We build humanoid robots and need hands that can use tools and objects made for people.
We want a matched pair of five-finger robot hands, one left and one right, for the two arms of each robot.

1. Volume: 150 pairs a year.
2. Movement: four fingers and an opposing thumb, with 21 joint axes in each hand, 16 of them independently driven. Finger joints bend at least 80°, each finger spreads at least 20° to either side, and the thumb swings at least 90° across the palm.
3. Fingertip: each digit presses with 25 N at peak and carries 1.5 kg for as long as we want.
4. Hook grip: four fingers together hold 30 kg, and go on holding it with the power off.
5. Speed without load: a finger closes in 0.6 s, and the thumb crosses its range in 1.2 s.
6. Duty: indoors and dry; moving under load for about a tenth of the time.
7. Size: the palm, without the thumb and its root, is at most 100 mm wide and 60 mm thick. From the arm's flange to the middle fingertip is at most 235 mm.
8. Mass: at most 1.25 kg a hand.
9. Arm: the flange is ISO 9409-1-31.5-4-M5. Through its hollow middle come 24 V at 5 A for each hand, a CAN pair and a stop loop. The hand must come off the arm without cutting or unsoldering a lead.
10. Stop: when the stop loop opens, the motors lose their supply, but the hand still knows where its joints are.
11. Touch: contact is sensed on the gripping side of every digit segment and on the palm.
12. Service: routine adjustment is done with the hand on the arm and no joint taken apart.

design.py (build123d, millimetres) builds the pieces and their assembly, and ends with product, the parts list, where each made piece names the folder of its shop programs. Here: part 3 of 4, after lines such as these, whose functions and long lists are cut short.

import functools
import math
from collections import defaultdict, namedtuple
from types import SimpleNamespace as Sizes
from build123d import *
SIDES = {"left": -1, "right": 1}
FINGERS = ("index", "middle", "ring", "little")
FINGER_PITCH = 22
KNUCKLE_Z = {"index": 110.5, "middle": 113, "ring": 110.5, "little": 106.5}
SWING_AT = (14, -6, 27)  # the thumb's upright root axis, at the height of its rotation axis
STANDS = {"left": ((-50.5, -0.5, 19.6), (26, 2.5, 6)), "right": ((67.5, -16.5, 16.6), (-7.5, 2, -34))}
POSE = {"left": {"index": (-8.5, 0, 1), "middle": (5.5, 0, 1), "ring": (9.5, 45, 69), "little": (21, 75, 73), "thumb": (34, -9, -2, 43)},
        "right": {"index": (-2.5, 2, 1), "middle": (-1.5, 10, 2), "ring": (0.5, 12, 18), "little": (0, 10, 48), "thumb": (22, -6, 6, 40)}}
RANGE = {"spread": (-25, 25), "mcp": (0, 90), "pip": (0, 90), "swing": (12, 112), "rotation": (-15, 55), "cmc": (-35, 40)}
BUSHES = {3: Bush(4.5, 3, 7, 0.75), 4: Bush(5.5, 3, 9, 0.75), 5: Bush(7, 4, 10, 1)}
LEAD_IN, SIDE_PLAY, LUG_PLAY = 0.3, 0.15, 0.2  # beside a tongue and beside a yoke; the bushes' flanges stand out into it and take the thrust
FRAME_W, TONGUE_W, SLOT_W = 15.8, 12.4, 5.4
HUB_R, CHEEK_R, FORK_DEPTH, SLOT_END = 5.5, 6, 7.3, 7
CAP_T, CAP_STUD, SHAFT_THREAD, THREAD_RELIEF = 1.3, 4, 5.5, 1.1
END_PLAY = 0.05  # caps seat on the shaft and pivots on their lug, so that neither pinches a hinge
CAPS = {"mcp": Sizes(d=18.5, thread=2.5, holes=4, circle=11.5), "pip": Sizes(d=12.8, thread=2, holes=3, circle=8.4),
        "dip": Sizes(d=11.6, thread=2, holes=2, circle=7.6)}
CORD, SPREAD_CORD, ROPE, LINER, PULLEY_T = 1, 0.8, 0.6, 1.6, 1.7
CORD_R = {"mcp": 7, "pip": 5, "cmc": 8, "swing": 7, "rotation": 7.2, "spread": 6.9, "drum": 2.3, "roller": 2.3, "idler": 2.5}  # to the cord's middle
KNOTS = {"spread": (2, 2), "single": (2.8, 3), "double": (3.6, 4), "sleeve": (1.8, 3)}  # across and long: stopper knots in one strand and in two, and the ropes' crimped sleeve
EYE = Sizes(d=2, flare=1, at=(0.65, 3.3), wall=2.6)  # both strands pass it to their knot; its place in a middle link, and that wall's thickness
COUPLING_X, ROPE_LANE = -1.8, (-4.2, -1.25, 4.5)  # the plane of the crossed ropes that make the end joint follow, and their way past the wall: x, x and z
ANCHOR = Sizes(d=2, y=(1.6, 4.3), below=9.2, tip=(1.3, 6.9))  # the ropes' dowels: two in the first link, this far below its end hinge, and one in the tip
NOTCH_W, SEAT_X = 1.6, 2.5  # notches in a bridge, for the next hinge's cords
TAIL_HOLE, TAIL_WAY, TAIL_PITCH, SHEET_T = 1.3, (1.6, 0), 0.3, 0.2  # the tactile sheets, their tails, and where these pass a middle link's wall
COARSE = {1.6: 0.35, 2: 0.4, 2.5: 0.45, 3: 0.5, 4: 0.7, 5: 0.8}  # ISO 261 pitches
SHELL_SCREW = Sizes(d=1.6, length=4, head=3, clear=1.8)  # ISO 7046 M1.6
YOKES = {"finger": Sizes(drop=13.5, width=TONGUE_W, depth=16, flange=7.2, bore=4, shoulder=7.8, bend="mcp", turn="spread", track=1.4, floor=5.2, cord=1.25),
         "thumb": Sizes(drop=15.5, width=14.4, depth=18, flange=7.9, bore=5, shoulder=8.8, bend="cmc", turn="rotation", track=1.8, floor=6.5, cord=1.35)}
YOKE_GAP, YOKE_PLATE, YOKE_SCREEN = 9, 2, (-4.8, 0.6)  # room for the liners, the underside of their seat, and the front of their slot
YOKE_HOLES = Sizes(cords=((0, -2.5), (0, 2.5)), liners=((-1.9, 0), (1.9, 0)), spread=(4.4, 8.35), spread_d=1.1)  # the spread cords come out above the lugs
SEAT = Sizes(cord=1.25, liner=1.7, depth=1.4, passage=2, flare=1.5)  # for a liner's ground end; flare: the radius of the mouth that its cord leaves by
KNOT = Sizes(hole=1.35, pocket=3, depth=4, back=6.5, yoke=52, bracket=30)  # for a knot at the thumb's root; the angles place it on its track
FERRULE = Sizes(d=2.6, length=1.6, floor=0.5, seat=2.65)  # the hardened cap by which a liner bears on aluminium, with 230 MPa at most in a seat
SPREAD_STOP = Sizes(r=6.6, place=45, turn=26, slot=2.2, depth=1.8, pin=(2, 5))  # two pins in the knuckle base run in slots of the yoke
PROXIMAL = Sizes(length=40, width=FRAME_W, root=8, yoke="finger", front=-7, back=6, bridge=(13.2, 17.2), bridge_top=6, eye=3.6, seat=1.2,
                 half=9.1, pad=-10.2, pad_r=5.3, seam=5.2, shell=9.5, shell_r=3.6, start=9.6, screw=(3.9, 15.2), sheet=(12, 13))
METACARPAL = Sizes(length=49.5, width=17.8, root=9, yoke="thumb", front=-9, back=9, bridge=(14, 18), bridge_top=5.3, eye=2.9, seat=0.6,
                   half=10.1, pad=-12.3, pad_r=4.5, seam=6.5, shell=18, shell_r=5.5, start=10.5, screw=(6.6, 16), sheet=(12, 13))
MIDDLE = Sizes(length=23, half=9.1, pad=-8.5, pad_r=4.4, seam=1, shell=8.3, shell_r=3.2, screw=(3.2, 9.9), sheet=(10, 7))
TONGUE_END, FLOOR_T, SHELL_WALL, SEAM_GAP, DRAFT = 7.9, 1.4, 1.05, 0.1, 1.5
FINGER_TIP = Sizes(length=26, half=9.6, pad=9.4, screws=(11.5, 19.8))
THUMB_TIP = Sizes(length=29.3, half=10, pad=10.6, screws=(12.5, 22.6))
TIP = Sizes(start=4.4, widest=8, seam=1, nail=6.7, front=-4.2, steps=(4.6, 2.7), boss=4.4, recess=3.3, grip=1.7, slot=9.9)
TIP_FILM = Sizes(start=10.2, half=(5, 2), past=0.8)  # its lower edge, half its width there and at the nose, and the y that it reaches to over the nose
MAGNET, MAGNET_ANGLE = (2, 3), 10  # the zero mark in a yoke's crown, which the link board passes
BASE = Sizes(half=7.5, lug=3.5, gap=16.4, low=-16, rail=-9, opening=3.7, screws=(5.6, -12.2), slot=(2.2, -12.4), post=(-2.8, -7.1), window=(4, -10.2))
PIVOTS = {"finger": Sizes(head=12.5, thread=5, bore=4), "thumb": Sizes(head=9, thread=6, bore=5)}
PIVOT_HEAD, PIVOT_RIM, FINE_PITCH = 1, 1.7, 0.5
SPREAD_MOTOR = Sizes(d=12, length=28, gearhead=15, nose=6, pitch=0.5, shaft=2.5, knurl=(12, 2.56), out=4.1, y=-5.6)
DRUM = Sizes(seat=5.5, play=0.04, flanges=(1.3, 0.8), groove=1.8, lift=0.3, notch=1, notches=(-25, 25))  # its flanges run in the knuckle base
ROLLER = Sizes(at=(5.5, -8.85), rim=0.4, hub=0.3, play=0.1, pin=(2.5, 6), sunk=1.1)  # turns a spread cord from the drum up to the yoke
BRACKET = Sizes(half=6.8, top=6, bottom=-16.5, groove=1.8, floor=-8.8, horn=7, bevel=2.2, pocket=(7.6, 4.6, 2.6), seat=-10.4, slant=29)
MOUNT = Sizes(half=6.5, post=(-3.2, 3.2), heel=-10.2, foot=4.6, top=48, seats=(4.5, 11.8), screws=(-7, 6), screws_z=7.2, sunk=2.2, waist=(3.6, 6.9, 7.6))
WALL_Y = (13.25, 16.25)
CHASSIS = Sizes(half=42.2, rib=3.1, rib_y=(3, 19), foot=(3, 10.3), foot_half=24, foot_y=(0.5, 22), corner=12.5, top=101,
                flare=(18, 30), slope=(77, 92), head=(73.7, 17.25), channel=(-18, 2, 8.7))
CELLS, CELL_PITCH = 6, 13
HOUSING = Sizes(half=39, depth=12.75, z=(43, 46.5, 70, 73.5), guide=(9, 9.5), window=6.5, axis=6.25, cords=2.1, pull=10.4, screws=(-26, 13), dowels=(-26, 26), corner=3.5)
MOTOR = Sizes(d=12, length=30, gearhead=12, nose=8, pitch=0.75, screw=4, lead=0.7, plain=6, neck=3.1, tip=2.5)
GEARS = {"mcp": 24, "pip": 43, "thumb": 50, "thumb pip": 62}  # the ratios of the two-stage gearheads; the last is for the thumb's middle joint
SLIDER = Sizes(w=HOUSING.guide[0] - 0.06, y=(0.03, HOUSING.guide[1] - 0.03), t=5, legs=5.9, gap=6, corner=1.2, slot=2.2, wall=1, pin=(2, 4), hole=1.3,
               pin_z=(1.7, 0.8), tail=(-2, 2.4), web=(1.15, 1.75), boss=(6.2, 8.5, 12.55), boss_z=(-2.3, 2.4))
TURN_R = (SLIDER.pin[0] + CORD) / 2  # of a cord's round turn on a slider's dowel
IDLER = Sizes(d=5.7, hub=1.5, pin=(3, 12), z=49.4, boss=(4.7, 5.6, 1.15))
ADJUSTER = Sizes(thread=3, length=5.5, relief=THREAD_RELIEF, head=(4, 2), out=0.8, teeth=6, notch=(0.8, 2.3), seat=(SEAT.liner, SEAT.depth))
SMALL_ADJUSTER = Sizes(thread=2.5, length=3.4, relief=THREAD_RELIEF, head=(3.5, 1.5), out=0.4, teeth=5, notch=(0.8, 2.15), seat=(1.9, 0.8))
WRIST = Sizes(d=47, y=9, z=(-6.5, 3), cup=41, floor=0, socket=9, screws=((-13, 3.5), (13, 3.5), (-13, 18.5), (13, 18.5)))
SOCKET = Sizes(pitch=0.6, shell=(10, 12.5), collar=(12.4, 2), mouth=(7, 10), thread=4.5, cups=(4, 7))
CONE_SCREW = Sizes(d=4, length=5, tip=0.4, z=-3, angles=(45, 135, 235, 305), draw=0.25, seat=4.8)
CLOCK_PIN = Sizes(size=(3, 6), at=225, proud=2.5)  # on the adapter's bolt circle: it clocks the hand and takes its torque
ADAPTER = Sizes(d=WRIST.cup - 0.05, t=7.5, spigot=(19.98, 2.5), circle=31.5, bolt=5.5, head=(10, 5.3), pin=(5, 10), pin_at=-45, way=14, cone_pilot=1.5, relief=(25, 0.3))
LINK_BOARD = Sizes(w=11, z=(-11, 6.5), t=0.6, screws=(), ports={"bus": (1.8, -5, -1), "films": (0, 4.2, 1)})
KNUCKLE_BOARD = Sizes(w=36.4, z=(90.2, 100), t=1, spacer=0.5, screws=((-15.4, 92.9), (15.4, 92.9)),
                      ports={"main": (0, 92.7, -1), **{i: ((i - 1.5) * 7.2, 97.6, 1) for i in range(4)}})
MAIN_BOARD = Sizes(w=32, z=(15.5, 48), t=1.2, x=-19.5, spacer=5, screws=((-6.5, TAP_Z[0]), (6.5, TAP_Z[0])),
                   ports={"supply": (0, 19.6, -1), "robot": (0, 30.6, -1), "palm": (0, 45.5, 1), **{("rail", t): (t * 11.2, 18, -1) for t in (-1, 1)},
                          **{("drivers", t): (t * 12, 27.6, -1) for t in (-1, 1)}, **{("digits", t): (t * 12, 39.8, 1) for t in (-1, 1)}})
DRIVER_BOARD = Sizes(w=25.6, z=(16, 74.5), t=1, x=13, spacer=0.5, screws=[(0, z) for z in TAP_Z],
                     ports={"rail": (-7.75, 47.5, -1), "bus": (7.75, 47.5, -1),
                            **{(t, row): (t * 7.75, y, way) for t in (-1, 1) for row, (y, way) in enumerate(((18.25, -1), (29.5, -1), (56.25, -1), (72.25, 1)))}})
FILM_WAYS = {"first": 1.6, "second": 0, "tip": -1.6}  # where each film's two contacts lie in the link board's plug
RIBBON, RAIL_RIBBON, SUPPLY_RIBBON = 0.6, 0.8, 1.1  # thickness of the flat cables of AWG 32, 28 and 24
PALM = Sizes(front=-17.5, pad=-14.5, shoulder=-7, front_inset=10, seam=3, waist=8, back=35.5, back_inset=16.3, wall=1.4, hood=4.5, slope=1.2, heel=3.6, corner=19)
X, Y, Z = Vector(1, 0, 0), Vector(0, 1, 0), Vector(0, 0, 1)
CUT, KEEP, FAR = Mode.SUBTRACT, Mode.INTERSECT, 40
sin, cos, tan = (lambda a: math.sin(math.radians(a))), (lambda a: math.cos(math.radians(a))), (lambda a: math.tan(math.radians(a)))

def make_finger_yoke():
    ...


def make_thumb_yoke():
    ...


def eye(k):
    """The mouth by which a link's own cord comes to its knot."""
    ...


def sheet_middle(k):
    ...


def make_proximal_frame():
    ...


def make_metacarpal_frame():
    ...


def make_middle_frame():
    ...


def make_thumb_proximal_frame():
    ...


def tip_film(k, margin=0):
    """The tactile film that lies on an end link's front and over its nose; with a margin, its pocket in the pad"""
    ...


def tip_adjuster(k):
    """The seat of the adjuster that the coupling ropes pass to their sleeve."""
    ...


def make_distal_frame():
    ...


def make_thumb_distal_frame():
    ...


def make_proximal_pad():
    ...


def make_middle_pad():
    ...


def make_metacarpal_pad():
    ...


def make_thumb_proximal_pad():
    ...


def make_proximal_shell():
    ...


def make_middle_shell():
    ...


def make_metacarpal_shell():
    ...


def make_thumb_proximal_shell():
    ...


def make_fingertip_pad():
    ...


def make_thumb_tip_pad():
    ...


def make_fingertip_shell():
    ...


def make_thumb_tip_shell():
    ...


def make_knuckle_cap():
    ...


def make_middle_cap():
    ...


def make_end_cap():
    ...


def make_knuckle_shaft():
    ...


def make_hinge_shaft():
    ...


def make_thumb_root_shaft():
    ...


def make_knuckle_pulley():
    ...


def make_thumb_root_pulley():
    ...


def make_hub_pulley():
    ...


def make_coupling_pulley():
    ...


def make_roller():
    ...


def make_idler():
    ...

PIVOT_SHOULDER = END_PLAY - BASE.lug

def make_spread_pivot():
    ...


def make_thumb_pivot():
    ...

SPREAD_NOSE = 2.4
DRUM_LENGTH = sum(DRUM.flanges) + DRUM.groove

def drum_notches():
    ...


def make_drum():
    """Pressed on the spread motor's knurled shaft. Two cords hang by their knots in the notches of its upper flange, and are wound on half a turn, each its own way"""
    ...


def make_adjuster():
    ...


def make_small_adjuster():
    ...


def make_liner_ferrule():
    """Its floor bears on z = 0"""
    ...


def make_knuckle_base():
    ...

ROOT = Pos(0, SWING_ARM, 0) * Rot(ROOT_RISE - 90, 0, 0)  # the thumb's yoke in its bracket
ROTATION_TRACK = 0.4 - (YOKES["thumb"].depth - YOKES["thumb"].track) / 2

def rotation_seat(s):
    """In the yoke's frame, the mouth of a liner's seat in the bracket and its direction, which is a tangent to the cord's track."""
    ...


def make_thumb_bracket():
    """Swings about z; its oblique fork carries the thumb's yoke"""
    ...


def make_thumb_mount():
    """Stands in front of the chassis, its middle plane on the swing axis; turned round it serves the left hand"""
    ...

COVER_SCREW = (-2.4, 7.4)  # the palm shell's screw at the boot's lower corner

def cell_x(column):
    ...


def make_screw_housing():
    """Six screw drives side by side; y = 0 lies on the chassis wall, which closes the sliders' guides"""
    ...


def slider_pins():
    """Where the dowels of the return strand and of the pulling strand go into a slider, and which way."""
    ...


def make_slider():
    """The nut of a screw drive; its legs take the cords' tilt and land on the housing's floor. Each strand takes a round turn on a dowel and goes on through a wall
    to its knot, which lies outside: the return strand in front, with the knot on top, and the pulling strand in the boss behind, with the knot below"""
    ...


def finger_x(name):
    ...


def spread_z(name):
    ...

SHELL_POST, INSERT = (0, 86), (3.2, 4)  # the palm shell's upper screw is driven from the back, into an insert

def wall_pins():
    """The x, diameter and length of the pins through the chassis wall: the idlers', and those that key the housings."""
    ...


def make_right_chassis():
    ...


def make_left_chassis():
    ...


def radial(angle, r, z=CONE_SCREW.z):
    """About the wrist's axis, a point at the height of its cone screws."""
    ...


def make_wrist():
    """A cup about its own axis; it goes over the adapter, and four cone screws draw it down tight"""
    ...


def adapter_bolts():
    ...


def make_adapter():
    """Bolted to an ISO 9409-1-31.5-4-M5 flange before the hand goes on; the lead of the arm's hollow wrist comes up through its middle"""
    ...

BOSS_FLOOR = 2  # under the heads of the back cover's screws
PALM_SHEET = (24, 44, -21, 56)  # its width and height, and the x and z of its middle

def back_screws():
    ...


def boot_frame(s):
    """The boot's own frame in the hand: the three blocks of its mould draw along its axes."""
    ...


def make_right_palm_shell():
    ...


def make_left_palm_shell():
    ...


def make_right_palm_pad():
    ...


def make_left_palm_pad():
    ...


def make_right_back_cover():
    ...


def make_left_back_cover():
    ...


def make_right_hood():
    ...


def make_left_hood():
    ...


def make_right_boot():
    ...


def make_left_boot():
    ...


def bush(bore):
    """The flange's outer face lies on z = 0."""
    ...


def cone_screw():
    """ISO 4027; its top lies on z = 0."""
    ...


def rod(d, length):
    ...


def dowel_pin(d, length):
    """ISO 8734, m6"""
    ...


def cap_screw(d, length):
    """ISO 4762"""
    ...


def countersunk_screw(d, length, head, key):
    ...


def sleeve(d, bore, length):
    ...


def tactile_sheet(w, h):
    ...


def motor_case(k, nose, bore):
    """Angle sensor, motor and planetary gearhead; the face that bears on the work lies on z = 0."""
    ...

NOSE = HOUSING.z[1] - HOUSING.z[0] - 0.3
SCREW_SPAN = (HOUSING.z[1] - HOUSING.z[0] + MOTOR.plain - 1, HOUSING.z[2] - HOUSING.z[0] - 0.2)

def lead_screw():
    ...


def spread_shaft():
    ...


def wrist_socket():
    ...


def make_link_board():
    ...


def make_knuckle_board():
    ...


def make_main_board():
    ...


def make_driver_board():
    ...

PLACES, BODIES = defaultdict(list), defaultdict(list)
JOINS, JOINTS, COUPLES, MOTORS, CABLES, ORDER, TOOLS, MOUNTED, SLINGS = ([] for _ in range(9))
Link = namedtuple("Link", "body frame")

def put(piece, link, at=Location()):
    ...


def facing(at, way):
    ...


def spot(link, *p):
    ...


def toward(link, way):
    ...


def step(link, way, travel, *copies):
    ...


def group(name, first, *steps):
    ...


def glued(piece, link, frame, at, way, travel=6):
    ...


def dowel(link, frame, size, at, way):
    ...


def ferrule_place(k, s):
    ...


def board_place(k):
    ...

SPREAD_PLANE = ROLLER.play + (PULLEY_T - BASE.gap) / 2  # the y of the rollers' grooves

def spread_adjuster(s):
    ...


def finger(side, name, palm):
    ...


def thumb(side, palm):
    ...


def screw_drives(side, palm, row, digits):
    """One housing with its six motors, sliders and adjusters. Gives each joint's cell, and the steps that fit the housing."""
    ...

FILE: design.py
def hand(side):
    s, (at, turn), title = SIDES[side], STANDS[side], side.capitalize()
    palm = Link("palms", Pos(*at) * Rot(*turn))
    frame = put(f"{title} chassis", palm)
    digits = {name: finger(side, name, palm) for name in FINGERS} | {"thumb": thumb(side, palm)}
    steps = [dowel(palm, frame, f"{d}x{length}", (x, (sum(WALL_Y) - length) / 2, IDLER.z), Y) for x, d, length in wall_pins()]
    wrist = Link(palm.body, palm.frame * Pos(0, WRIST.y, WRIST.floor))
    steps += [step(palm, -Z, 8, put("Wrist", palm, Pos(0, WRIST.y, 0))), step(palm, -Z, 15, put("Wrist socket", wrist)),
              step(palm, -Z, 15, *[put("Wrist screw", palm, facing((x, y, WRIST.floor), -Z)) for x, y in WRIST.screws])]
    for name in FINGERS[::-1]:
        steps += digits[name].fit
    # While a housing and the thumb still hang on their liners, the cords are knotted to their marks on the sliders, and laid round the idlers
    cells = {}
    for row in (-1, 1):
        more, fit = screw_drives(side, palm, row, digits)
        cells, steps = cells | more, steps + fit
    steps += [digits[name].drive for name in FINGERS] + digits["thumb"].fit

    def screwed(piece, at, way, x_dir, holes, t, spacer, screw="Screw M2x6"):
        link = Link(palm.body, palm.frame * Plane(at, x_dir=x_dir, z_dir=way).location)
        steps.append(step(link, Z, 8, *[put(f"Spacer {spacer}", link, Pos(*p, -spacer)) for p in holes]))
        steps.extend([step(link, Z, 12, put(piece, link)), step(link, Z, 14, *[put(screw, link, Pos(*p, t)) for p in holes])])
        return link

    k, front, back = MAIN_BOARD, WALL_Y[0] - HOUSING.depth, WALL_Y[1] + HOUSING.depth
    main = screwed("Main board", (s * k.x, front - k.spacer, 0), -Y, X, k.screws, k.t, k.spacer, "Screw M2x10")
    # The fingers are run straight, and the shell goes on
    shell, (x, z) = put(f"{title} palm shell", palm), SHELL_POST
    ORDER.append(group(f"{side} shell", shell, glued("Insert", palm, shell, facing((x, WALL_Y[0], z), -Y), Y),
                       glued("Palm tactile sheet", palm, shell, Pos(s * PALM_SHEET[2], PALM.pad, PALM_SHEET[3]), -Y),
                       glued(f"{title} palm pad", palm, shell, Location(), -Y)))
    steps += [step(palm, -Y, 70, f"@{side} shell"),
              step(palm, Y, 10, put("Screw M2x8", palm, facing((x, CHASSIS.head[1], z), Y))),
              step(palm, -Y, 22, put("Palm screw", palm, facing((s * COVER_SCREW[0], PALM.pad, COVER_SCREW[1]), -Y)))]
    hub = screwed("Knuckle board", (0, CHASSIS.head[1] + KNUCKLE_BOARD.spacer, 0), Y, -X, KNUCKLE_BOARD.screws, KNUCKLE_BOARD.t, KNUCKLE_BOARD.spacer, "Screw M2x4")
    drivers = {t: screwed("Driver board", (t * DRIVER_BOARD.x, back + DRIVER_BOARD.spacer, 0), Y, -X, DRIVER_BOARD.screws, DRIVER_BOARD.t, DRIVER_BOARD.spacer) for t in (-1, 1)}
    # The hood goes on last of all, when the cords have been run in and set; it is glued to nothing
    cover, closing = put(f"{title} back cover", palm), [step(palm, Y, 22, put("Screw M2x6", palm, facing((s * x, y + BOSS_FLOOR, z), Y))) for x, z, y in back_screws()]
    steps += [step(palm, Y, 40, cover), *closing[2:]]
    bellows = put(f"{title} boot", palm, boot_frame(s))
    JOINS.extend([bellows, seat, "glue"] for seat in (shell, cover))
    # The boot is pulled over the thumb, and stuck to the covers and the metacarpal with a peelable glue. Its folds open and close as the thumb moves
    SLINGS.append([bellows, palm.body, digits["thumb"].first.body])
    steps += [{"put": [bellows], "in_place": "threaded"}, step(palm, Y, 40, put(f"{title} hood", palm)), *closing[:2]]
    k, seated = ADAPTER, (ADAPTER.d - CONE_SCREW.seat + CONE_SCREW.tip) / 2 + CONE_SCREW.draw + CONE_SCREW.length
    adapter, pin = put("Adapter", wrist), put("Dowel 5x10", wrist, Pos(radial(k.pin_at, k.circle / 2, -k.t - k.pin[1] / 2)))
    clock = put("Dowel 3x6", wrist, Pos(radial(CLOCK_PIN.at, k.circle / 2, CLOCK_PIN.proud - CLOCK_PIN.size[1])))
    JOINS.extend([[pin, adapter, "press"], [clock, adapter, "press"]])
    on_arm = group(f"{side} arm", adapter, step(wrist, -Z, 8, pin), step(wrist, Z, 6, clock),
                   step(wrist, Z, 14, *[put("Screw M5x8", wrist, Pos(*p, -k.head[1])) for p in adapter_bolts()]),
                   step(wrist, Z, 20, f"@{side}"), *[step(wrist, way, 7, put("Cone screw", wrist, facing(radial(a, seated), way)))
                                                     for a in CONE_SCREW.angles for way in [Vector(cos(a), sin(a))]])
    ORDER.extend([group(side, frame, *steps), on_arm, {"put": [f"@{side} arm"], **({"from": [s, 0, 0], "travel": 120} if MOUNTED else {})}])
    MOUNTED.append(adapter)
    string_hand(s, palm, digits, cells)
    wire_hand(s, palm, digits, cells, main, hub, drivers)


# ---------------------------------------------------------------- cords, liners and flat cables
# No cord is spliced. On its slider each strand takes a round turn before its knot, and holds 1200 N against 360 to 940 at peak; at the far end,
# behind the liner's loss, a plain knot holds 850 N against 650 at most. A cord is loaded to its peak once before it is set to 30 N, so that its knots have bedded in.

Bend = namedtuple("Bend", "body at r")
SEATED = FERRULE.length - FERRULE.floor  # how far a liner goes into its ferrule
# Each thumb liner, by joint and strand: the height at which it turns over its seat, its corners in a right palm and in the bracket's frame, and where it comes in line with its far seat
THUMB_WAYS = {("swing", 1): (79.5, [(-23, -6.5, 81), (-25, -6.5, 66), (-23.5, -1, 48.5), (-15, 1, 13.5)], [], -8),
              ("swing", -1): (78.5, [(-19.5, 2, 80), (-19, -0.5, 73.5), (-16, -0.5, 41), (-14, -0.5, 29.5)], [], -5.5),
              ("rotation", 1): (82, [(-24, -7, 87), (-24.5, -2.5, 52), (16.5, -1.5, 47.5)], [(-13, -9.5, -4)], 7),
              ("rotation", -1): (74.5, [(-22.5, 18.5, 81.5), (-19.5, 0, 82), (-20.5, -14, 51), (5, -10.5, 49)], [(8.5, -29.5, -4)], 6),
              ("cmc", 1): (79, [(18.5, -5, 82.5), (17.5, -10, 62.5)], [(10, -5, -11.5)], -4.5),
              ("cmc", -1): (77.5, [(18.5, 1, 78.5), (19, -0.5, 74), (21, -1.5, 63)], [(-8, -2.5, -9)], -6),
              ("mcp", 1): (82.5, [(20.5, 1, 85), (20, -7, 81.5)], [(13, -5.5, -10)], -1.5),
              ("mcp", -1): (75, [(22, 18.5, 80.5), (17, 0, 84), (20.5, -4.5, 72)], [(-10, 6, -12)], 1)}
# The ribbons lie in layers: their heights under the motors; and over a driver board, by the row of their socket, their lift and the height at which they turn up to it
RIBBON_LEVELS = {"robot": 9.05, "supply": 9.9, "front": 10.7, "bus": 11.5, "back": 11.7, "rail": 12.3}
RIBBON_STACK = {0: (0, 13), 1: (2, 12.1), "rails": (2.65, 11.4), 2: (3.3, 10.8)}
# By row and distance from the middle, a screw motor's socket: in its board's inner (1) or outer column, and the row
MOTOR_PORTS = {(1, 0): (1, 0), (-1, 0): (1, 1), (-1, 1): (1, 2), (1, 1): (-1, 0), (1, 2): (-1, 1), (-1, 2): (-1, 2)}
# The rail and bus ribbons pass between the front motors' own; by the x of their sockets, where they go through the wall
RAIL_WAYS, WALL_LANES = {-1: ((-28, 1), (-24, 8)), 1: ((-11.5, -1), (-9, 3), (0, 4))}, {-21: -26, -5: -17.5, 5: 1.5, 21: 6.5}


def via(link, *points, r=FAR):
    return [Bend(link.body, spot(link, *p), r) for p in points]


def rounded(bends):
    """A way through corners, each as round as its radius and its legs allow."""
    legs = [b.at - a.at for a, b in zip(bends, bends[1:])]
    turns = [0, *[tan(a.get_angle(b) / 2) for a, b in zip(legs, legs[1:])], 0]
    room = [leg.length / max(a + b, 1e-6) for leg, a, b in zip(legs, turns, turns[1:])]
    way = [(bends[0].body, bends[0].at, legs[0].normalized())]
    for i, bend in enumerate(bends[1:-1], 1):
        r, a, b = min(abs(bend.r), room[i - 1], room[i]), legs[i - 1].normalized(), legs[i].normalized()
        way.append((bend.body, bend.at - a * r * turns[i], a))
        if turns[i] > 0.6:
            way.append((bend.body, bend.at + (b - a).normalized() * r * (math.hypot(1, turns[i]) - 1), (a + b).normalized()))
        way.append((bend.body, bend.at + b * r * turns[i], b))
    return way + [(bends[-1].body, bends[-1].at, legs[-1].normalized())]


def wound(normal, start, *wheels_and_end):
    """The corners of a taut cord from start to end; a wheel's radius is positive where the cord runs anticlockwise about normal."""
    plane, stations = Plane((0, 0, 0), z_dir=normal), [start._replace(r=0), *wheels_and_end[:-1], wheels_and_end[-1]._replace(r=0)]
    runs = [plane.to_local_coords(b.at - a.at) for a, b in zip(stations, stations[1:])]
    headings = [math.degrees(math.atan2(run.Y, run.X) - math.asin((b.r - a.r) / math.hypot(run.X, run.Y))) for run, a, b in zip(runs, stations, stations[1:])]
    corners = []
    for i, wheel in enumerate(stations[1:-1]):
        turn = math.copysign(math.copysign(1, wheel.r) * (headings[i + 1] - headings[i]) % 360, wheel.r)
        if abs(turn) > 270:  # it passes clear of this wheel
            return wound(normal, start, *wheels_and_end[:i], *wheels_and_end[i + 1:])
        count = math.ceil(abs(turn) / 90)
        for heading in (headings[i] + turn * (j + 0.5) / count for j in range(count)):
            corners.append(wheel._replace(at=wheel.at + (plane.x_dir * sin(heading) - plane.y_dir * cos(heading)) * wheel.r / cos(turn / count / 2)))
    return [start, *corners, wheels_and_end[-1]]


def lay(d, finish, *ways):
    points = []
    for body, at, heading in (point for way in ways for point in way):
        if not points or (at - Vector(points[-1][1])).length > 0.3:
            points.append([body, list(at), list(heading)])
    CABLES.append({"d": d, "finish": finish, "through": points})


def knot(link, kind, at, way, finish="white plastic"):
    """Draws the knot or sleeve that bears on this point, and gives the cord's last corner."""
    d, length = KNOTS[kind]
    lay(d, finish, rounded(via(link, Vector(at) + way * 0.05, Vector(at) + way * length)))
    return via(link, at)


def round_turn(link, x, y, z, side):
    """The corners of a rising cord's turn round a slider's dowel, which it meets on this side."""
    square = ((1, -0.8), (1, 1), (-1, 1), (-1, -1), (1, -1))
    return via(link, *[(x + side * u * TURN_R, y + CORD * (min(max(i - 1, 0), 3) / 3 - 0.5), z + v * TURN_R) for i, (u, v) in enumerate(square)], r=TURN_R)


def above(k, side, z, r=FAR):
    """The corner at height z over the seat of a cell's liner: side 1 is the pulling strand's, -1 the return strand's."""
    return via(k.cell, (k.out, HOUSING.pull, z) if side > 0 else (CORD_R["idler"], HOUSING.cords, z), r=r)


def bowden(k, side, middle, seat, tail):
    """One strand of a screw drive's cord: from its knot on the slider (side 1 straight up, -1 round the idler) through its liner to the link."""
    (x, _, z), _ = slider_pins()[side > 0]
    if side > 0:
        first = above(k, side, HOUSING.z[3] + ADJUSTER.out + ADJUSTER.head[1] - SEAT.depth)
        head = knot(k.nut, "single", (k.out, HOUSING.pull, SLIDER.boss_z[0]), -Z) + round_turn(k.nut, x, HOUSING.pull, z, k.out / TURN_R) + above(k, side, HOUSING.z[2] - 1.6) + first
    else:
        first, turn = above(k, side, HOUSING.z[3] - SEATED), round_turn(k.nut, x, HOUSING.cords, z, -1)
        head = (wound(toward(k.cell, Y), *first, *via(k.cell, (0, HOUSING.cords, IDLER.z), r=CORD_R["idler"]), turn[0]) + turn[1:] + knot(k.nut, "single", (*SLIDER.tail, SLIDER.t), Z))[::-1]
    liner = rounded(first + middle + seat)
    lay(LINER, "grey steel", liner)
    lay(CORD, "white plastic", rounded(head), liner, rounded(seat + tail))


def to_eye(normal, start, wheel, link, k, side):
    """From start round a pulley and through a link's eye; the two strands lie side by side in it, and share their knot."""
    (x, y, z), wall = eye(k)[0], k.bridge[1] - k.bridge[0] if hasattr(k, "bridge") else EYE.wall
    if side > 0:
        knot(link, "double", (x, y, z + wall + 0.2), Z)
    return wound(normal, *start, *wheel, *via(link, (x, y - side * 0.45, z + 0.3), r=EYE.flare + CORD / 2)) + via(link, (x, y - side * 0.45, z + wall + 0.2))


def root_strand(d, side):
    """From a seat in the yoke round the root pulley to the knot behind the bridge: the y of the seat, the seat, and the rest."""
    yoke_kind, long, _ = d.kind
    y = side * YOKE_HOLES.cords[0][1]
    tail = to_eye(toward(d.root, X), via(d.root, (0, y, yoke_kind.floor - 0.75), r=3 * CORD), via(d.root, (0, 0, yoke_kind.drop), r=-side * CORD_R[yoke_kind.bend]), d.first, long, side)
    return y, via(d.root, (0, y, YOKE_PLATE + SEATED)), tail


def middle_strand(d, side):
    """Through the yoke and close over the root pulley's hub to the bridge, and from there round the second hinge's pulley."""
    yoke_kind, long, short = d.kind
    lane, x, y, r = -side, -side * YOKE_HOLES.liners[1][0], ferrule_place(long, side)[1], 3 * LINER + 0.1
    ahead = yoke_kind.bore / 2 + 0.8 + LINER / 2 - r  # the middle of its bend over the hub
    over = wound(toward(d.root, X), *via(d.root, (x, 0, YOKE_PLATE - 1)), *via(d.root, (x, r, yoke_kind.drop - math.sqrt(4 * r * r - (r - ahead) ** 2) - 0.05), r=-r),
                 *via(d.root, (x, ahead, yoke_kind.drop), r=r), *via(d.first, (x, y + 0.5, yoke_kind.depth / 2 - 0.5)))
    tail = to_eye(toward(d.root, X), via(d.first, (lane * SEAT_X, y - 0.25 * side, long.bridge[1] + 0.3)), via(d.first, (0, 0, long.length), r=-side * CORD_R["pip"]), d.second, short, side)
    tail.insert(1, tail[1]._replace(at=tail[1].at + (tail[0].at - tail[1].at) * 0.3 - toward(d.root, X) * lane * SEAT_X * 0.3, r=FAR))
    return x, over[1:] + via(d.first, (lane * SEAT_X, y, long.bridge[0] - FERRULE.length - 0.4)), via(d.first, (lane * SEAT_X, y, long.bridge[0] - FERRULE.floor)), tail


def string_digit(d):
    """The crossed ropes: when the second hinge bends, they turn the end link by as much. The pair is crimped on the bench, with one sleeve at each end."""
    _, long, short = d.kind
    r, pin, x, z = CORD_R["pip"] - (CORD - ROPE) / 2 + 0.02, (ANCHOR.d + ROPE) / 2 + 0.02, COUPLING_X, long.length - ANCHOR.below
    seat = tip_adjuster(d.end) + Z * (SMALL_ADJUSTER.out + SMALL_ADJUSTER.head[1] - SMALL_ADJUSTER.seat[1])
    knot(d.first, "sleeve", (x, sum(ANCHOR.y) / 2, z - 1), -Z, "steel")
    knot(d.tip, "sleeve", seat, Z, "steel")
    for side in (-1, 1):
        lane, y = x + side * ROPE / 2, seat.Y - side * ROPE / 2
        wheels = via(d.first, (lane, ANCHOR.y[side > 0], z), r=-side * pin) + via(d.first, (x, 0, long.length), r=side * r) + via(d.second, (x, 0, short.length), r=-side * r)
        way = wound(toward(d.root, X), *via(d.first, (lane, sum(ANCHOR.y) / 2, z - 1)), *wheels, *via(d.tip, (x, *ANCHOR.tip), r=pin) * (side > 0), *via(d.tip, (seat.X, y, TIP.slot - 0.3), r=2))
        if side < 0:  # this rope gives way where the two cross
            i = next(i for i, bend in enumerate(way) if bend.body == d.second.body)
            way.insert(i, Bend(d.second.body, (way[i - 1].at + way[i].at) / 2 - toward(d.root, X) * (ROPE + 0.05), FAR))
        lay(ROPE, "steel", rounded(way + via(d.tip, (seat.X, y, seat.Z))))


def string_spread(d, side):
    """From its knot on the drum, half round that, under a roller and up the yoke's track, and through the yoke to its knot on an adjuster."""
    (x, y), (across, z), front, r = drum_notches()[side < 0], ROLLER.at, YOKES["finger"].track - YOKES["finger"].depth / 2, CORD_R["roller"]
    level, top = z - r - BASE.low + side * SPREAD_CORD / 2, SPREAD_NOSE + DRUM.lift + DRUM_LENGTH
    under, seat = via(d.base, (side * (across - 1.5), SPREAD_PLANE, z - r)), spread_adjuster(side) + Y * (SMALL_ADJUSTER.head[1] - SMALL_ADJUSTER.seat[1])
    way = wound(toward(d.base, Z), *via(d.spindle, (x, y, level), r=0.6), *via(d.spindle, (0, 0, level), r=side * CORD_R["drum"]), *under)
    way += wound(toward(d.base, -Y), *under, *via(d.base, (side * across, SPREAD_PLANE, z), r=side * r), *via(d.root, (0, SPREAD_PLANE, 0), r=side * CORD_R["spread"]),
                 *via(d.root, (seat.X, front - SPREAD_CORD / 2 - 0.05, seat.Z), r=EYE.flare + SPREAD_CORD / 2))[1:]
    lay(SPREAD_CORD, "black plastic", rounded(knot(d.spindle, "spread", (x, y, top), Z, "black plastic") + way + knot(d.root, "spread", seat + Y * 0.8, Y, "black plastic")))


def string_finger(s, name, palm, d, cells):
    rise, top, r = KNUCKLE_Z[name] - min(KNUCKLE_Z.values()), HOUSING.z[3], 3 * LINER + 0.1
    slack = 1 - toward(d.root, Z).get_angle(toward(d.first, Z)) / RANGE["mcp"][1]  # the second hinge's liners give up their bows, 5.5 long, as the knuckle bends
    for side in (1, -1):
        k = cells[f"{name} mcp"]
        y, seat, tail = root_strand(d, side)
        way = above(k, side, top + 4.5) + via(d.base, (0, 0.6, -8)) if side > 0 else above(k, side, top + 2.3) + via(d.base, (0, 3.5, -12 - rise / 2))
        bowden(k, side, way + via(d.root, (0, y, -0.5)), seat, tail)
        k = cells[f"{name} pip"]
        x, over, seat, tail = middle_strand(d, side)
        if side > 0:
            bow = above(k, side, top + 6.6 + slack * (6 + rise / 2), r) + via(d.base, (x, 12, -9.2 - rise / 5 - slack * 0.8), (x, 0.3, -7 - slack * 4.5), r=r)
        else:
            bow = above(k, side, top + 2) + via(d.base, (x + 0.6, 21.5 + slack * 2.5, -12 - rise * 0.7), (x, 18.5, -8 - rise / 2), (x, 0.3, -8.5 - slack))
        bowden(k, side, bow + via(d.root, (x, 0, -1)) + over, seat, tail)
        string_spread(d, side)


def string_thumb(s, palm, d, cells):
    root = Link(d.bracket.body, d.bracket.frame * ROOT)
    here = lambda *points, link=palm: via(link, *[(s * x, y, z) for x, y, z in points])

    def over_the_top(joint, side):
        """Up from its seat, forward between two knuckle bases, and down in front of the screw drives."""
        k, (top, in_palm, in_bracket, last) = cells[f"thumb {joint}"], THUMB_WAYS[joint, side]
        return k, above(k, side, top) + here(*in_palm) + here(*in_bracket, link=root), last

    for side in (1, -1):
        # Swing: the pulling strand goes round the front of the bracket's boss
        (k, way, last), (across, z), r = over_the_top("swing", side), MOUNT.seats, CORD_R["swing"]
        row = SWING_AT[1] - side * across
        tail = wound(toward(palm, s * Z), *here((MOUNT.post[1] + 1.5, row, z)), *via(d.bracket, (0, 0, z - SWING_AT[2]), r=side * r),
                     *via(d.bracket, (-s * (r + 0.45) * sin(KNOT.bracket), (r + 0.45) * cos(KNOT.bracket), z - SWING_AT[2])))
        bowden(k, side, way + here((last, row, z)), here((MOUNT.post[0] + SEATED, row, z)), tail)
        # Rotation: each strand enters from one side of the bracket and crosses under the yoke
        (k, way, last), r, lane = over_the_top("rotation", side), CORD_R["rotation"], -s * side
        track, angle, (mouth, run) = ROTATION_TRACK, KNOT.yoke, rotation_seat(lane)
        tail = wound(toward(root, Y), *via(root, (lane * BRACKET.pocket[0] / 2, track, BRACKET.seat), r=3 * CORD), *via(d.root, (0, track, 0), r=lane * r),
                     *via(d.root, (-lane * (r + 0.45) * cos(angle), track, (r + 0.45) * sin(angle))))
        bowden(k, side, way + via(root, mouth - run * last), via(root, mouth + run * SEATED), tail)
        # CMC and MCP: down the bracket's side, and up into the yoke from between its legs
        (k, way, last), (y, seat, tail) = over_the_top("cmc", side), root_strand(d, side)
        bowden(k, side, way + via(d.root, (0, y, last)), seat, tail)
        (k, way, last), (x, over, seat, tail) = over_the_top("mcp", side), middle_strand(d, side)
        bowden(k, side, way + via(d.root, (x, 0, last)) + over, seat, tail)


def string_hand(s, palm, digits, cells):
    for name, d in digits.items():
        string_digit(d)
        string_thumb(s, palm, d, cells) if name == "thumb" else string_finger(s, name, palm, d, cells)


def plug(link, k, key, lift=0, lead=2.5):
    """The last corners of a flat cable, which comes in over the board by lift and dips into its socket."""
    x, y, way = k.ports[key]
    mouth = [(x, y + way * (2 + lead), k.t + 0.9), (x, y + way * 1.5, k.t + 0.9)]
    return via(link, *[(x, y + way * (6 + lead), k.t + lift)] * (lift > 0), *mouth)


def film_tail(bends, across):
    """The two tracks that run side by side from a tactile film."""
    for s in (-1, 1):
        lay(SHEET_T, "orange plastic", rounded([bend._replace(at=bend.at + across * s * TAIL_PITCH / 2) for bend in bends]))


def wire_digit(d):
    """The tails of the three tactile films, whose crimped contacts are threaded through the hinges and then clicked into one plug. Gives the start of the link board's own ribbon."""
    _, long, short = d.kind
    board_link, lane, normal = Link(d.first.body, d.first.frame * board_place(long)), 1.9, toward(d.root, X)
    row, level = LINK_BOARD.ports["films"][1], LINK_BOARD.t + 0.9
    pad = lambda key: via(board_link, *[(FILM_WAYS[key], row + ahead, z) for ahead, z in ((4, -1), (4, level), (1.5, level))], r=1)
    film_tail(via(d.first, (0, long.front - 0.05, sheet_middle(long)), (0, -2, sheet_middle(long)), (lane, 0, sheet_middle(long) + 3), r=2) + pad("first"), normal)
    for key, start in (("second", via(d.second, (0, -HUB_R - 0.05, sheet_middle(short)), (0, -3.4, sheet_middle(short)), r=1)),
                       ("tip", via(d.tip, (0, TIP.front - 0.15, TIP_FILM.start + 0.2), (0, TIP.front - 0.6, SLOT_END + 1.8), r=1))):
        through = via(d.second, *[(TAIL_WAY[0], TAIL_WAY[1] + (0.3 if key == "tip" else -0.3), z) for z in (SLOT_END + EYE.wall + 0.8, SLOT_END - 0.6)], r=1)
        if key == "tip":
            start = start[:-1] + wound(normal, start[-1], *via(d.second, (0.1, 0, short.length), r=-3.2), *via(d.second, (0.2, 0.3, short.length - HUB_R - 0.5)))
        # A loop down to the frame's floor gives the slack for both hinges
        down, floor = long.length - ANCHOR.below - 2, long.front + FLOOR_T + 0.5
        way = wound(normal, through[1], *via(d.first, (lane, 0, long.length), r=-3.6), *via(d.first, (lane, 1.5, down), r=1))
        way += via(d.first, (lane, floor, down), (lane, floor, down - 1.5), (lane, 1.5, down - 1.5), r=1)
        film_tail(start + through[:1] + way + pad(key), normal)
    return plug(board_link, LINK_BOARD, "bus", lead=1.5)[::-1]


def wire_hand(s, palm, digits, cells, main, hub, drivers):
    here = lambda *points: via(palm, *[(s * x, y, z) for x, y, z in points], r=6)
    ribbon = lambda *ways, d=RIBBON, finish="black rubber": lay(d, finish, rounded([bend._replace(r=10 * d) if bend.r == FAR else bend for way in ways for bend in way]))
    deck, lane, level = WALL_Y[1] + HOUSING.depth + DRIVER_BOARD.spacer + DRIVER_BOARD.t, FINGER_PITCH + 2.1, RIBBON_LEVELS
    front, column = WALL_Y[0] - HOUSING.depth - MAIN_BOARD.spacer - MAIN_BOARD.t, lambda t, key: t * DRIVER_BOARD.x - s * DRIVER_BOARD.ports[key][0]

    def to_driver(t, key, layer):
        """From under the motors, up the back and into a socket of the driver board on side t."""
        lift, z = RIBBON_STACK[layer]
        return here((column(t, key), deck + (lift or 0.9), z)) + plug(drivers[s * t], DRIVER_BOARD, key, lift)[not lift:]

    for k in cells.values():
        x, y, z = cell_x(k.column), WALL_Y[k.row > 0] + k.row * HOUSING.axis, level["back" if k.row > 0 else "front"]
        t, (inner, row) = round(math.copysign(1, x)), MOTOR_PORTS[k.row, int(abs(x) // CELL_PITCH)]
        way = here((x, y, HOUSING.z[0] - MOTOR.length + 0.4), (x, y, z)) + here((t * min(abs(x), 29.5), WALL_Y[1] + 2, z)) * (k.row < 0)
        ribbon(way, to_driver(t, (s * t * inner, row), row))
    for name, d in digits.items():
        start = wire_digit(d)
        if name == "thumb":
            way = via(d.first, (s * 5.3, 2.4, 10.1), (s * 5.3, -7.5, 8.2), (s * 5.3, -12, 4)) + here((20, -9, 48.5), (2, -9, 51))
            ribbon(start, via(d.first, (s * 2.5, 6.8, 8.9)), way, plug(main, MAIN_BOARD, ("digits", s), 2.2, 2))
            continue
        x, low, z = finger_x(name), spread_z(name) + BASE.low - SPREAD_MOTOR.length, HOUSING.z[3] + 3.5 + 0.7 * (abs(finger_x(name)) > FINGER_PITCH)
        t, aside = round(math.copysign(1, x)), math.copysign(SPREAD_MOTOR.d / 2 + 1, math.copysign(FINGER_PITCH, x) - x)
        key = (s * t * (-1 if abs(x) > FINGER_PITCH else 1), 3)
        ribbon(here((x + aside / 3, -4, low + 0.4), (x + aside / 3, -4, low - 2), (x + aside, -4, low - 2), (x + aside, -4, 66), (t * lane, -1, z), (t * lane, deck - 1, z),
                    (column(t, key), deck + 1.2, z + 2.5)), plug(drivers[s * t], DRIVER_BOARD, key)[1:])
        # Over the back of the knuckle, then a loop behind the knuckle board for the 15 mm that bending takes
        yoke_kind, key = d.kind[0], round(1.5 - s * x / FINGER_PITCH)
        way = wound(toward(d.root, X), start[0], *via(d.first, (0, 0, 0), r=-9), *via(d.root, (0, 10.4, yoke_kind.drop - 4)))
        port, outer = -s * KNUCKLE_BOARD.ports[key][0], abs(x) > FINGER_PITCH
        riser = port + 3.4 * (t if outer else 1)
        loop = here((x * 0.75, 19.1, spread_z(name) + 3.5) if outer else (x * 0.7, 21, spread_z(name) + 3.5), (port + 3 * t, 25.4, 95), (port + 3 * t, 25.4, 88),
                    (riser, 21.4, 88), (riser, 21.4, 101.1))
        ribbon(start, via(d.first, (0, 7.2, 7.5)), way[1:-1], via(d.base, (0, 12, BASE.half + 1.6)), here((x * 0.9, 15, spread_z(name) + 6.3)), loop,
               plug(hub, KNUCKLE_BOARD, key, lead=1.5))
    ribbon(plug(hub, KNUCKLE_BOARD, "main")[::-1], here((0, 22, 84), (0, deck, 81), (-lane, deck, 81), (-lane, 18, 78.8), (-lane - 1, front - 1.5, 78.8), (-lane - 1, front - 4.2, 47.9), (-31.5, front - 3, 47.9)),
           plug(main, MAIN_BOARD, ("digits", -s), lead=2))
    # The palm film's tail has 40 of slack, so that it is plugged in while the shell is held off
    x, z, inside = PALM_SHEET[2], PALM_SHEET[3] + PALM_SHEET[1] / 2, PALM.pad + PALM.wall + 0.5
    way = via(palm, *[(s * x, y, high) for y, high in ((PALM.pad - 0.1, z - 0.1), (PALM.pad - 0.1, z + 1.5), (inside, z + 1.5), (inside, 33), (inside + 2, 33), (inside + 2, 53), (front - 0.9, 53))], r=1)
    film_tail(way + plug(main, MAIN_BOARD, "palm"), toward(palm, X))
    for t in (-1, 1):
        for key, port, d, lift in (("rail", "rail", RAIL_RIBBON, 0), ("bus", "drivers", RIBBON, 2.2)):
            x, z = MAIN_BOARD.x + s * MAIN_BOARD.ports[port, s * t][0], level[key]
            way = here((x, front - (lift or 0.9), z), *[(*at, z) for at in RAIL_WAYS[t]], (WALL_LANES[round(column(t, key))], sum(WALL_Y) / 2, z))
            ribbon(plug(main, MAIN_BOARD, (port, s * t), lift, 1.5)[::-1][:1 + 2 * (lift > 0)], way, to_driver(t, key, "rails"), d=d)
    # From the socket's cups the leads rise into the channel in the chassis' foot, and run forward in it under all the other ribbons
    for key, x, lift, d, finish in (("supply", 1, 0, SUPPLY_RIBBON, "red rubber"), ("robot", -1, 2.8, RIBBON, "black rubber")):
        z = level[key]
        way = here((x, WRIST.y + x / 2, WRIST.floor + SOCKET.cups[1] - 0.6), (x, WRIST.y + x / 2, z), (-13, 1, z), (MAIN_BOARD.x, front - (lift or 0.9), z))
        ribbon(way, plug(main, MAIN_BOARD, key, lift, 1.5)[not lift:], d=d, finish=finish)


def copies(piece, shape):
    return [place * shape for place in PLACES[piece]]


def thread(male, d, pitch, a, b):
    return {"male": male, "d": d, "pitch": pitch, "from": list(a), "to": list(b)}


def made(material, finish, *names, **more):
    return {name: {"folder": name.lower().replace(" ", "_"), "material": material, "finish": finish, **more} for name in names}


def moves(side, **angles):
    kinds = {"spread": 0, "mcp": 1, "pip": 2}
    fingers = {f"{side} {name} {joint}": (value[k] * SIDES[side] if joint == "spread" else value) - POSE[side][name][kinds[joint]]
               for joint, value in angles.items() if joint in kinds for k, name in enumerate(FINGERS)}
    return fingers | {f"{side} thumb {joint}": value - now for joint, value, now in zip(("swing", "rotation", "cmc", "mcp"), angles.get("thumb", ()), POSE[side]["thumb"])}


if __name__ == "__main__":
    for side in SIDES:
        hand(side)
    assembly = Compound(children=[
        *copies("Left chassis", make_left_chassis()),  # Left chassis
        *copies("Right chassis", make_right_chassis()),  # Right chassis
        *copies("Wrist", make_wrist()),  # Wrist
        *copies("Adapter", make_adapter()),  # Adapter
        *copies("Screw housing", make_screw_housing()),  # Screw housing
        *copies("Knuckle base", make_knuckle_base()),  # Knuckle base
        *copies("Finger yoke", make_finger_yoke()),  # Finger yoke
        *copies("Proximal frame", make_proximal_frame()),  # Proximal frame
        *copies("Middle frame", make_middle_frame()),  # Middle frame
        *copies("Distal frame", make_distal_frame()),  # Distal frame
        *copies("Thumb mount", make_thumb_mount()),  # Thumb mount
        *copies("Thumb bracket", make_thumb_bracket()),  # Thumb bracket
        *copies("Thumb yoke", make_thumb_yoke()),  # Thumb yoke
        *copies("Metacarpal frame", make_metacarpal_frame()),  # Metacarpal frame
        *copies("Thumb proximal frame", make_thumb_proximal_frame()),  # Thumb proximal frame
        *copies("Thumb distal frame", make_thumb_distal_frame()),  # Thumb distal frame
        *copies("Knuckle cap", make_knuckle_cap()),  # Knuckle cap
        *copies("Middle cap", make_middle_cap()),  # Middle cap
        *copies("End cap", make_end_cap()),  # End cap
        *copies("Knuckle pulley", make_knuckle_pulley()),  # Knuckle pulley
        *copies("Thumb root pulley", make_thumb_root_pulley()),  # Thumb root pulley
        *copies("Hub pulley", make_hub_pulley()),  # Hub pulley
        *copies("Coupling pulley", make_coupling_pulley()),  # Coupling pulley
        *copies("Drum", make_drum()),  # Drum
        *copies("Roller", make_roller()),  # Roller
        *copies("Knuckle shaft", make_knuckle_shaft()),  # Knuckle shaft
        *copies("Hinge shaft", make_hinge_shaft()),  # Hinge shaft
        *copies("Thumb root shaft", make_thumb_root_shaft()),  # Thumb root shaft
        *copies("Spread pivot", make_spread_pivot()),  # Spread pivot
        *copies("Thumb pivot", make_thumb_pivot()),  # Thumb pivot

        *copies("Slider", make_slider()),  # Slider
        *copies("Idler", make_idler()),  # Idler
        *copies("Adjuster", make_adjuster()),  # Adjuster
        *copies("Small adjuster", make_small_adjuster()),  # Small adjuster
        *copies("Liner ferrule", make_liner_ferrule()),  # Liner ferrule
        *copies("Proximal pad", make_proximal_pad()),  # Proximal pad
        *copies("Middle pad", make_middle_pad()),  # Middle pad
        *copies("Fingertip pad", make_fingertip_pad()),  # Fingertip pad
        *copies("Metacarpal pad", make_metacarpal_pad()),  # Metacarpal pad
        *copies("Thumb proximal pad", make_thumb_proximal_pad()),  # Thumb proximal pad
        *copies("Thumb tip pad", make_thumb_tip_pad()),  # Thumb tip pad
        *copies("Left palm pad", make_left_palm_pad()),  # Left palm pad
        *copies("Right palm pad", make_right_palm_pad()),  # Right palm pad
        *copies("Left boot", make_left_boot()),  # Left boot
        *copies("Right boot", make_right_boot()),  # Right boot
        *copies("Proximal shell", make_proximal_shell()),  # Proximal shell
        *copies("Middle shell", make_middle_shell()),  # Middle shell
        *copies("Fingertip shell", make_fingertip_shell()),  # Fingertip shell
        *copies("Metacarpal shell", make_metacarpal_shell()),  # Metacarpal shell
        *copies("Thumb proximal shell", make_thumb_proximal_shell()),  # Thumb proximal shell
        *copies("Thumb tip shell", make_thumb_tip_shell()),  # Thumb tip shell
        *copies("Left palm shell", make_left_palm_shell()),  # Left palm shell
        *copies("Right palm shell", make_right_palm_shell()),  # Right palm shell
        *copies("Left back cover", make_left_back_cover()),  # Left back cover
        *copies("Right back cover", make_right_back_cover()),  # Right back cover
        *copies("Left hood", make_left_hood()),  # Left hood
        *copies("Right hood", make_right_hood()),  # Right hood
        *copies("Link board", make_link_board()),  # Link board
        *copies("Knuckle board", make_knuckle_board()),  # Knuckle board
        *copies("Main board", make_main_board()),  # Main board
        *copies("Driver board", make_driver_board()),  # Driver board
        *copies("Bush 3", bush(3)),  # Bush 3
        *copies("Bush 4", bush(4)),  # Bush 4
        *copies("Bush 5", bush(5)),  # Bush 5
        *copies("Screw motor 24", motor_case(MOTOR, NOSE, MOTOR.screw)),  # Screw motor 24
        *copies("Lead screw 24", lead_screw()),  # Lead screw 24
        *copies("Screw motor 43", motor_case(MOTOR, NOSE, MOTOR.screw)),  # Screw motor 43
        *copies("Lead screw 43", lead_screw()),  # Lead screw 43
        *copies("Screw motor 50", motor_case(MOTOR, NOSE, MOTOR.screw)),  # Screw motor 50
        *copies("Lead screw 50", lead_screw()),  # Lead screw 50
        *copies("Screw motor 62", motor_case(MOTOR, NOSE, MOTOR.screw)),  # Screw motor 62
        *copies("Lead screw 62", lead_screw()),  # Lead screw 62
        *copies("Insert", sleeve(INSERT[0], 2, INSERT[1])),  # Insert
        *copies("Spread motor", motor_case(SPREAD_MOTOR, SPREAD_NOSE, SPREAD_MOTOR.shaft)),  # Spread motor
        *copies("Spread motor shaft", spread_shaft()),  # Spread motor shaft
        *copies("Wrist socket", wrist_socket()),  # Wrist socket
        *copies("Magnet", rod(*MAGNET)),  # Magnet
        *copies("Small tactile sheet", tactile_sheet(*MIDDLE.sheet)),  # Small tactile sheet
        *copies("Large tactile sheet", tactile_sheet(*PROXIMAL.sheet)),  # Large tactile sheet
        *copies("Fingertip tactile sheet", tip_film(FINGER_TIP)),  # Fingertip tactile sheet
        *copies("Thumb tip tactile sheet", tip_film(THUMB_TIP)),  # Thumb tip tactile sheet
        *copies("Palm tactile sheet", tactile_sheet(*PALM_SHEET[:2])),  # Palm tactile sheet
        *copies("Dowel 2x4", dowel_pin(*SLIDER.pin)),  # Dowel 2x4
        *copies("Dowel 2x5", dowel_pin(*SPREAD_STOP.pin)),  # Dowel 2x5
        *copies("Dowel 2x6", dowel_pin(2, 6)),  # Dowel 2x6
        *copies("Dowel 2x10", dowel_pin(2, 10)),  # Dowel 2x10
        *copies("Dowel 2x12", dowel_pin(2, 12)),  # Dowel 2x12
        *copies("Dowel 2.5x6", dowel_pin(*ROLLER.pin)),  # Dowel 2.5x6
        *copies("Dowel 3x6", dowel_pin(*CLOCK_PIN.size)),  # Dowel 3x6
        *copies("Dowel 3x12", dowel_pin(*IDLER.pin)),  # Dowel 3x12
        *copies("Dowel 5x10", dowel_pin(*ADAPTER.pin)),  # Dowel 5x10
        *copies("Screw M2x4", cap_screw(2, 4)),  # Screw M2x4
        *copies("Screw M2x6", cap_screw(2, 6)),  # Screw M2x6
        *copies("Screw M2x8", cap_screw(2, 8)),  # Screw M2x8
        *copies("Screw M2x10", cap_screw(2, 10)),  # Screw M2x10
        *copies("Screw M2x12", cap_screw(2, 12)),  # Screw M2x12
        *copies("Screw M2x16", cap_screw(2, 16)),  # Screw M2x16
        *copies("Screw M2.5x10", cap_screw(2.5, 10)),  # Screw M2.5x10
        *copies("Screw M5x8", cap_screw(5, 8)),  # Screw M5x8
        *copies("Wrist screw", countersunk_screw(3, 8, 6.72, 2)),  # Wrist screw
        *copies("Cone screw", cone_screw()),  # Cone screw
        *copies("Shell screw", countersunk_screw(SHELL_SCREW.d, SHELL_SCREW.length, SHELL_SCREW.head, 0.9)),  # Shell screw
        *copies("Palm screw", countersunk_screw(2, 6, 4.48, 1.3)),  # Palm screw
        *copies("Spacer 0.5", sleeve(4, 2.2, 0.5)),  # Spacer 0.5
        *copies("Spacer 5", sleeve(4, 2.2, 5)),  # Spacer 5
    ])

    ALUMINIUM, BLACK, SKIN, SILVER = "aluminium 7075-T6", "#141414 paint", "#2e2e2e plastic", "#d3d8db paint"
    LINKS = ("Proximal", "Middle", "Fingertip", "Metacarpal", "Thumb proximal", "Thumb tip")
    SCREW_DRIVES = {n: f"slotted brushless gear motor 12 mm, 24 V 1.45 A peak, {n}:1 planetary, absolute SSI encoder, thrust bearing and M4 x 0.7 lead screw" for n in GEARS.values()}
    SPREAD_DRIVE = "slotted brushless gear motor 12 mm, 24 V 0.3 A peak, 216:1 planetary, absolute SSI encoder, knurled shaft, 0.3 N m rated, 0.5 N m peak"
    pieces = {
        **made(ALUMINIUM, "#141414 anodised", "Left chassis", "Right chassis", "Wrist", "Adapter", "Screw housing", "Knuckle base", "Finger yoke", "Proximal frame", "Middle frame", "Distal frame",
               "Thumb mount", "Thumb bracket", "Thumb yoke", "Metacarpal frame", "Thumb proximal frame", "Thumb distal frame", "Knuckle cap", "Middle cap", "End cap",
               "Knuckle pulley", "Thumb root pulley", "Hub pulley", "Coupling pulley"),
        **made("stainless steel 420", "stainless steel", "Knuckle shaft", "Hinge shaft", "Thumb root shaft", "Liner ferrule"),
        **made("alloy steel 42CrMo4", "blackened steel", "Spread pivot", "Thumb pivot", "Adjuster", "Small adjuster"),
        **made("phosphor bronze", "bronze", "Slider", "Idler", "Drum", "Roller"),
        # Such skins are usually silicone, which takes no glue
        **made("rubber NBR", SKIN, *[f"{link} pad" for link in LINKS], "Left palm pad", "Right palm pad"),
        **made("rubber CR", SKIN, "Left boot", "Right boot"),  # 40 Shore A
        **made("PC-ABS", SILVER, *[f"{link} shell" for link in LINKS], inside=BLACK),
        **made("resin", "#2e2e2e paint", "Left palm shell", "Right palm shell"),
        **made("resin", BLACK, "Left back cover", "Right back cover", "Left hood", "Right hood"),
        **made("FR4", "black plastic", "Link board", "Knuckle board"),
        **made("FR4", "green plastic", "Main board", "Driver board"),
        **{f"Bush {bore}": {"bought": f"flanged plain bush ISO 3547 {bore} x {k.outside} x {k.width}, PTFE-lined steel", "material": "mild steel S235", "finish": "steel"}
           for bore, k in BUSHES.items()},
        **{f"Screw motor {n}": {"bought": name, "finish": "stainless steel", "grams": 21, "threads": [thread(True, MOTOR.nose, MOTOR.pitch, (0, 0, 0), (0, 0, NOSE))]}
           for n, name in SCREW_DRIVES.items()},
        **{f"Lead screw {n}": {"bought": name, "finish": "steel", "grams": 4, "threads": [thread(True, MOTOR.screw, MOTOR.lead, *[(0, 0, z) for z in SCREW_SPAN])]}
           for n, name in SCREW_DRIVES.items()},
        "Spread motor": {"bought": SPREAD_DRIVE, "finish": "stainless steel", "grams": 18,
                         "threads": [thread(True, SPREAD_MOTOR.nose, SPREAD_MOTOR.pitch, (0, 0, 0), (0, 0, SPREAD_NOSE))]},
        "Spread motor shaft": {"bought": SPREAD_DRIVE, "finish": "steel", "grams": 0.3},
        "Wrist socket": {"bought": "keyed push-pull panel socket size 0B with protruding shell, M9, 7 contacts 2.5 A, two for each pole, 60 V", "finish": "chrome", "grams": 6,
                         "threads": [thread(True, WRIST.socket, SOCKET.pitch, (0, 0, 0), (0, 0, SOCKET.thread))]},
        "Magnet": {"bought": "neodymium rod magnet N42 2 x 3, magnetised across", "finish": "chrome", "grams": 0.07},
        "Insert": {"bought": "bonded threaded insert M2 x 4, outside 3.2", "finish": "brass", "material": "brass C360",
                   "threads": [thread(False, 2, COARSE[2], (0, 0, 0), (0, 0, INSERT[1]))]},
        **{f"{size} tactile sheet": {"bought": f"piezoresistive tactile sensor film {w} x {h} with tail and crimp contacts, 3.3 V", "finish": "#b8742a plastic", "material": "PET", "grams": round(w * h / 3000, 2)}
           for size, (w, h) in (("Small", MIDDLE.sheet), ("Large", PROXIMAL.sheet), ("Palm", PALM_SHEET[:2]))},
        **{f"{tip} tactile sheet": {"bought": f"piezoresistive tactile sensor film 10 x {long}, tapered, with tail and crimp contacts, 3.3 V", "finish": "#b8742a plastic",
                                    "material": "PET", "grams": 0.04} for tip, long in (("Fingertip", 14), ("Thumb tip", 17))},
        **{name: {"bought": name.replace("Dowel", "hardened dowel pin ISO 8734 m6"), "material": "bearing steel 100Cr6", "finish": "steel"} for name in PLACES if name.startswith("Dowel")},
        **{name: {"bought": name.replace("Screw", "ISO4762")} for name in PLACES if name.startswith("Screw M")},
        "Shell screw": {"bought": "countersunk socket screw M1.6x4, stainless", "finish": "stainless steel", "material": "stainless steel 304",
                        "threads": [thread(True, SHELL_SCREW.d, COARSE[SHELL_SCREW.d], (0, 0, -0.7), (0, 0, -SHELL_SCREW.length))]},
        "Screw M5x8": {"bought": "ISO4762 M5x8", "hosted": True},
        "Wrist screw": {"bought": "ISO10642 M3x8", "finish": "blackened steel"},
        "Cone screw": {"bought": "set screw with cone point ISO 4027 M4x5", "finish": "blackened steel", "material": "alloy steel 42CrMo4",
                       "threads": [thread(True, CONE_SCREW.d, COARSE[CONE_SCREW.d], (0, 0, 0), (0, 0, (CONE_SCREW.d - CONE_SCREW.tip) / 2 - CONE_SCREW.length))]},
        "Palm screw": {"bought": "ISO10642 M2x6", "finish": "blackened steel"},
        **{f"Spacer {n}": {"bought": f"round spacer M2 x {n}, bore 2.2, outside 4, nylon", "finish": "white plastic", "material": "PA6"} for n in (0.5, 5)},
    }
    # Threads between made pieces
    for name, k in (("Knuckle cap", CAPS["mcp"]), ("Middle cap", CAPS["pip"]), ("End cap", CAPS["dip"])):
        pieces[name]["threads"] = [thread(True, k.thread, COARSE[k.thread], (0, 0, -THREAD_RELIEF), (0, 0, -CAP_STUD))]
    for name, k, width in (("Knuckle shaft", CAPS["mcp"], FRAME_W), ("Hinge shaft", CAPS["pip"], FRAME_W), ("Thumb root shaft", CAPS["mcp"], METACARPAL.width)):
        pieces[name]["threads"] = [thread(False, k.thread, COARSE[k.thread], *[(0, 0, s * (width / 2 + END_PLAY - z)) for z in (0, SHAFT_THREAD)]) for s in (-1, 1)]
    for name, k in (("Spread pivot", PIVOTS["finger"]), ("Thumb pivot", PIVOTS["thumb"])):
        pieces[name]["threads"] = [thread(True, k.thread, FINE_PITCH, (0, 0, -THREAD_RELIEF), (0, 0, PIVOT_SHOULDER))]
    lugs = lambda d, half, at: [thread(False, d, FINE_PITCH, at(s * half), at(s * (half + BASE.lug))) for s in (-1, 1)]
    pieces["Knuckle base"]["threads"] = lugs(PIVOTS["finger"].thread, BASE.gap / 2, lambda y: (0, y, 0))
    pieces["Thumb bracket"]["threads"] = lugs(PIVOTS["thumb"].thread, YOKES["thumb"].depth / 2 + LUG_PLAY, lambda y: (ROOT * Pos(0, y, 0)).position)
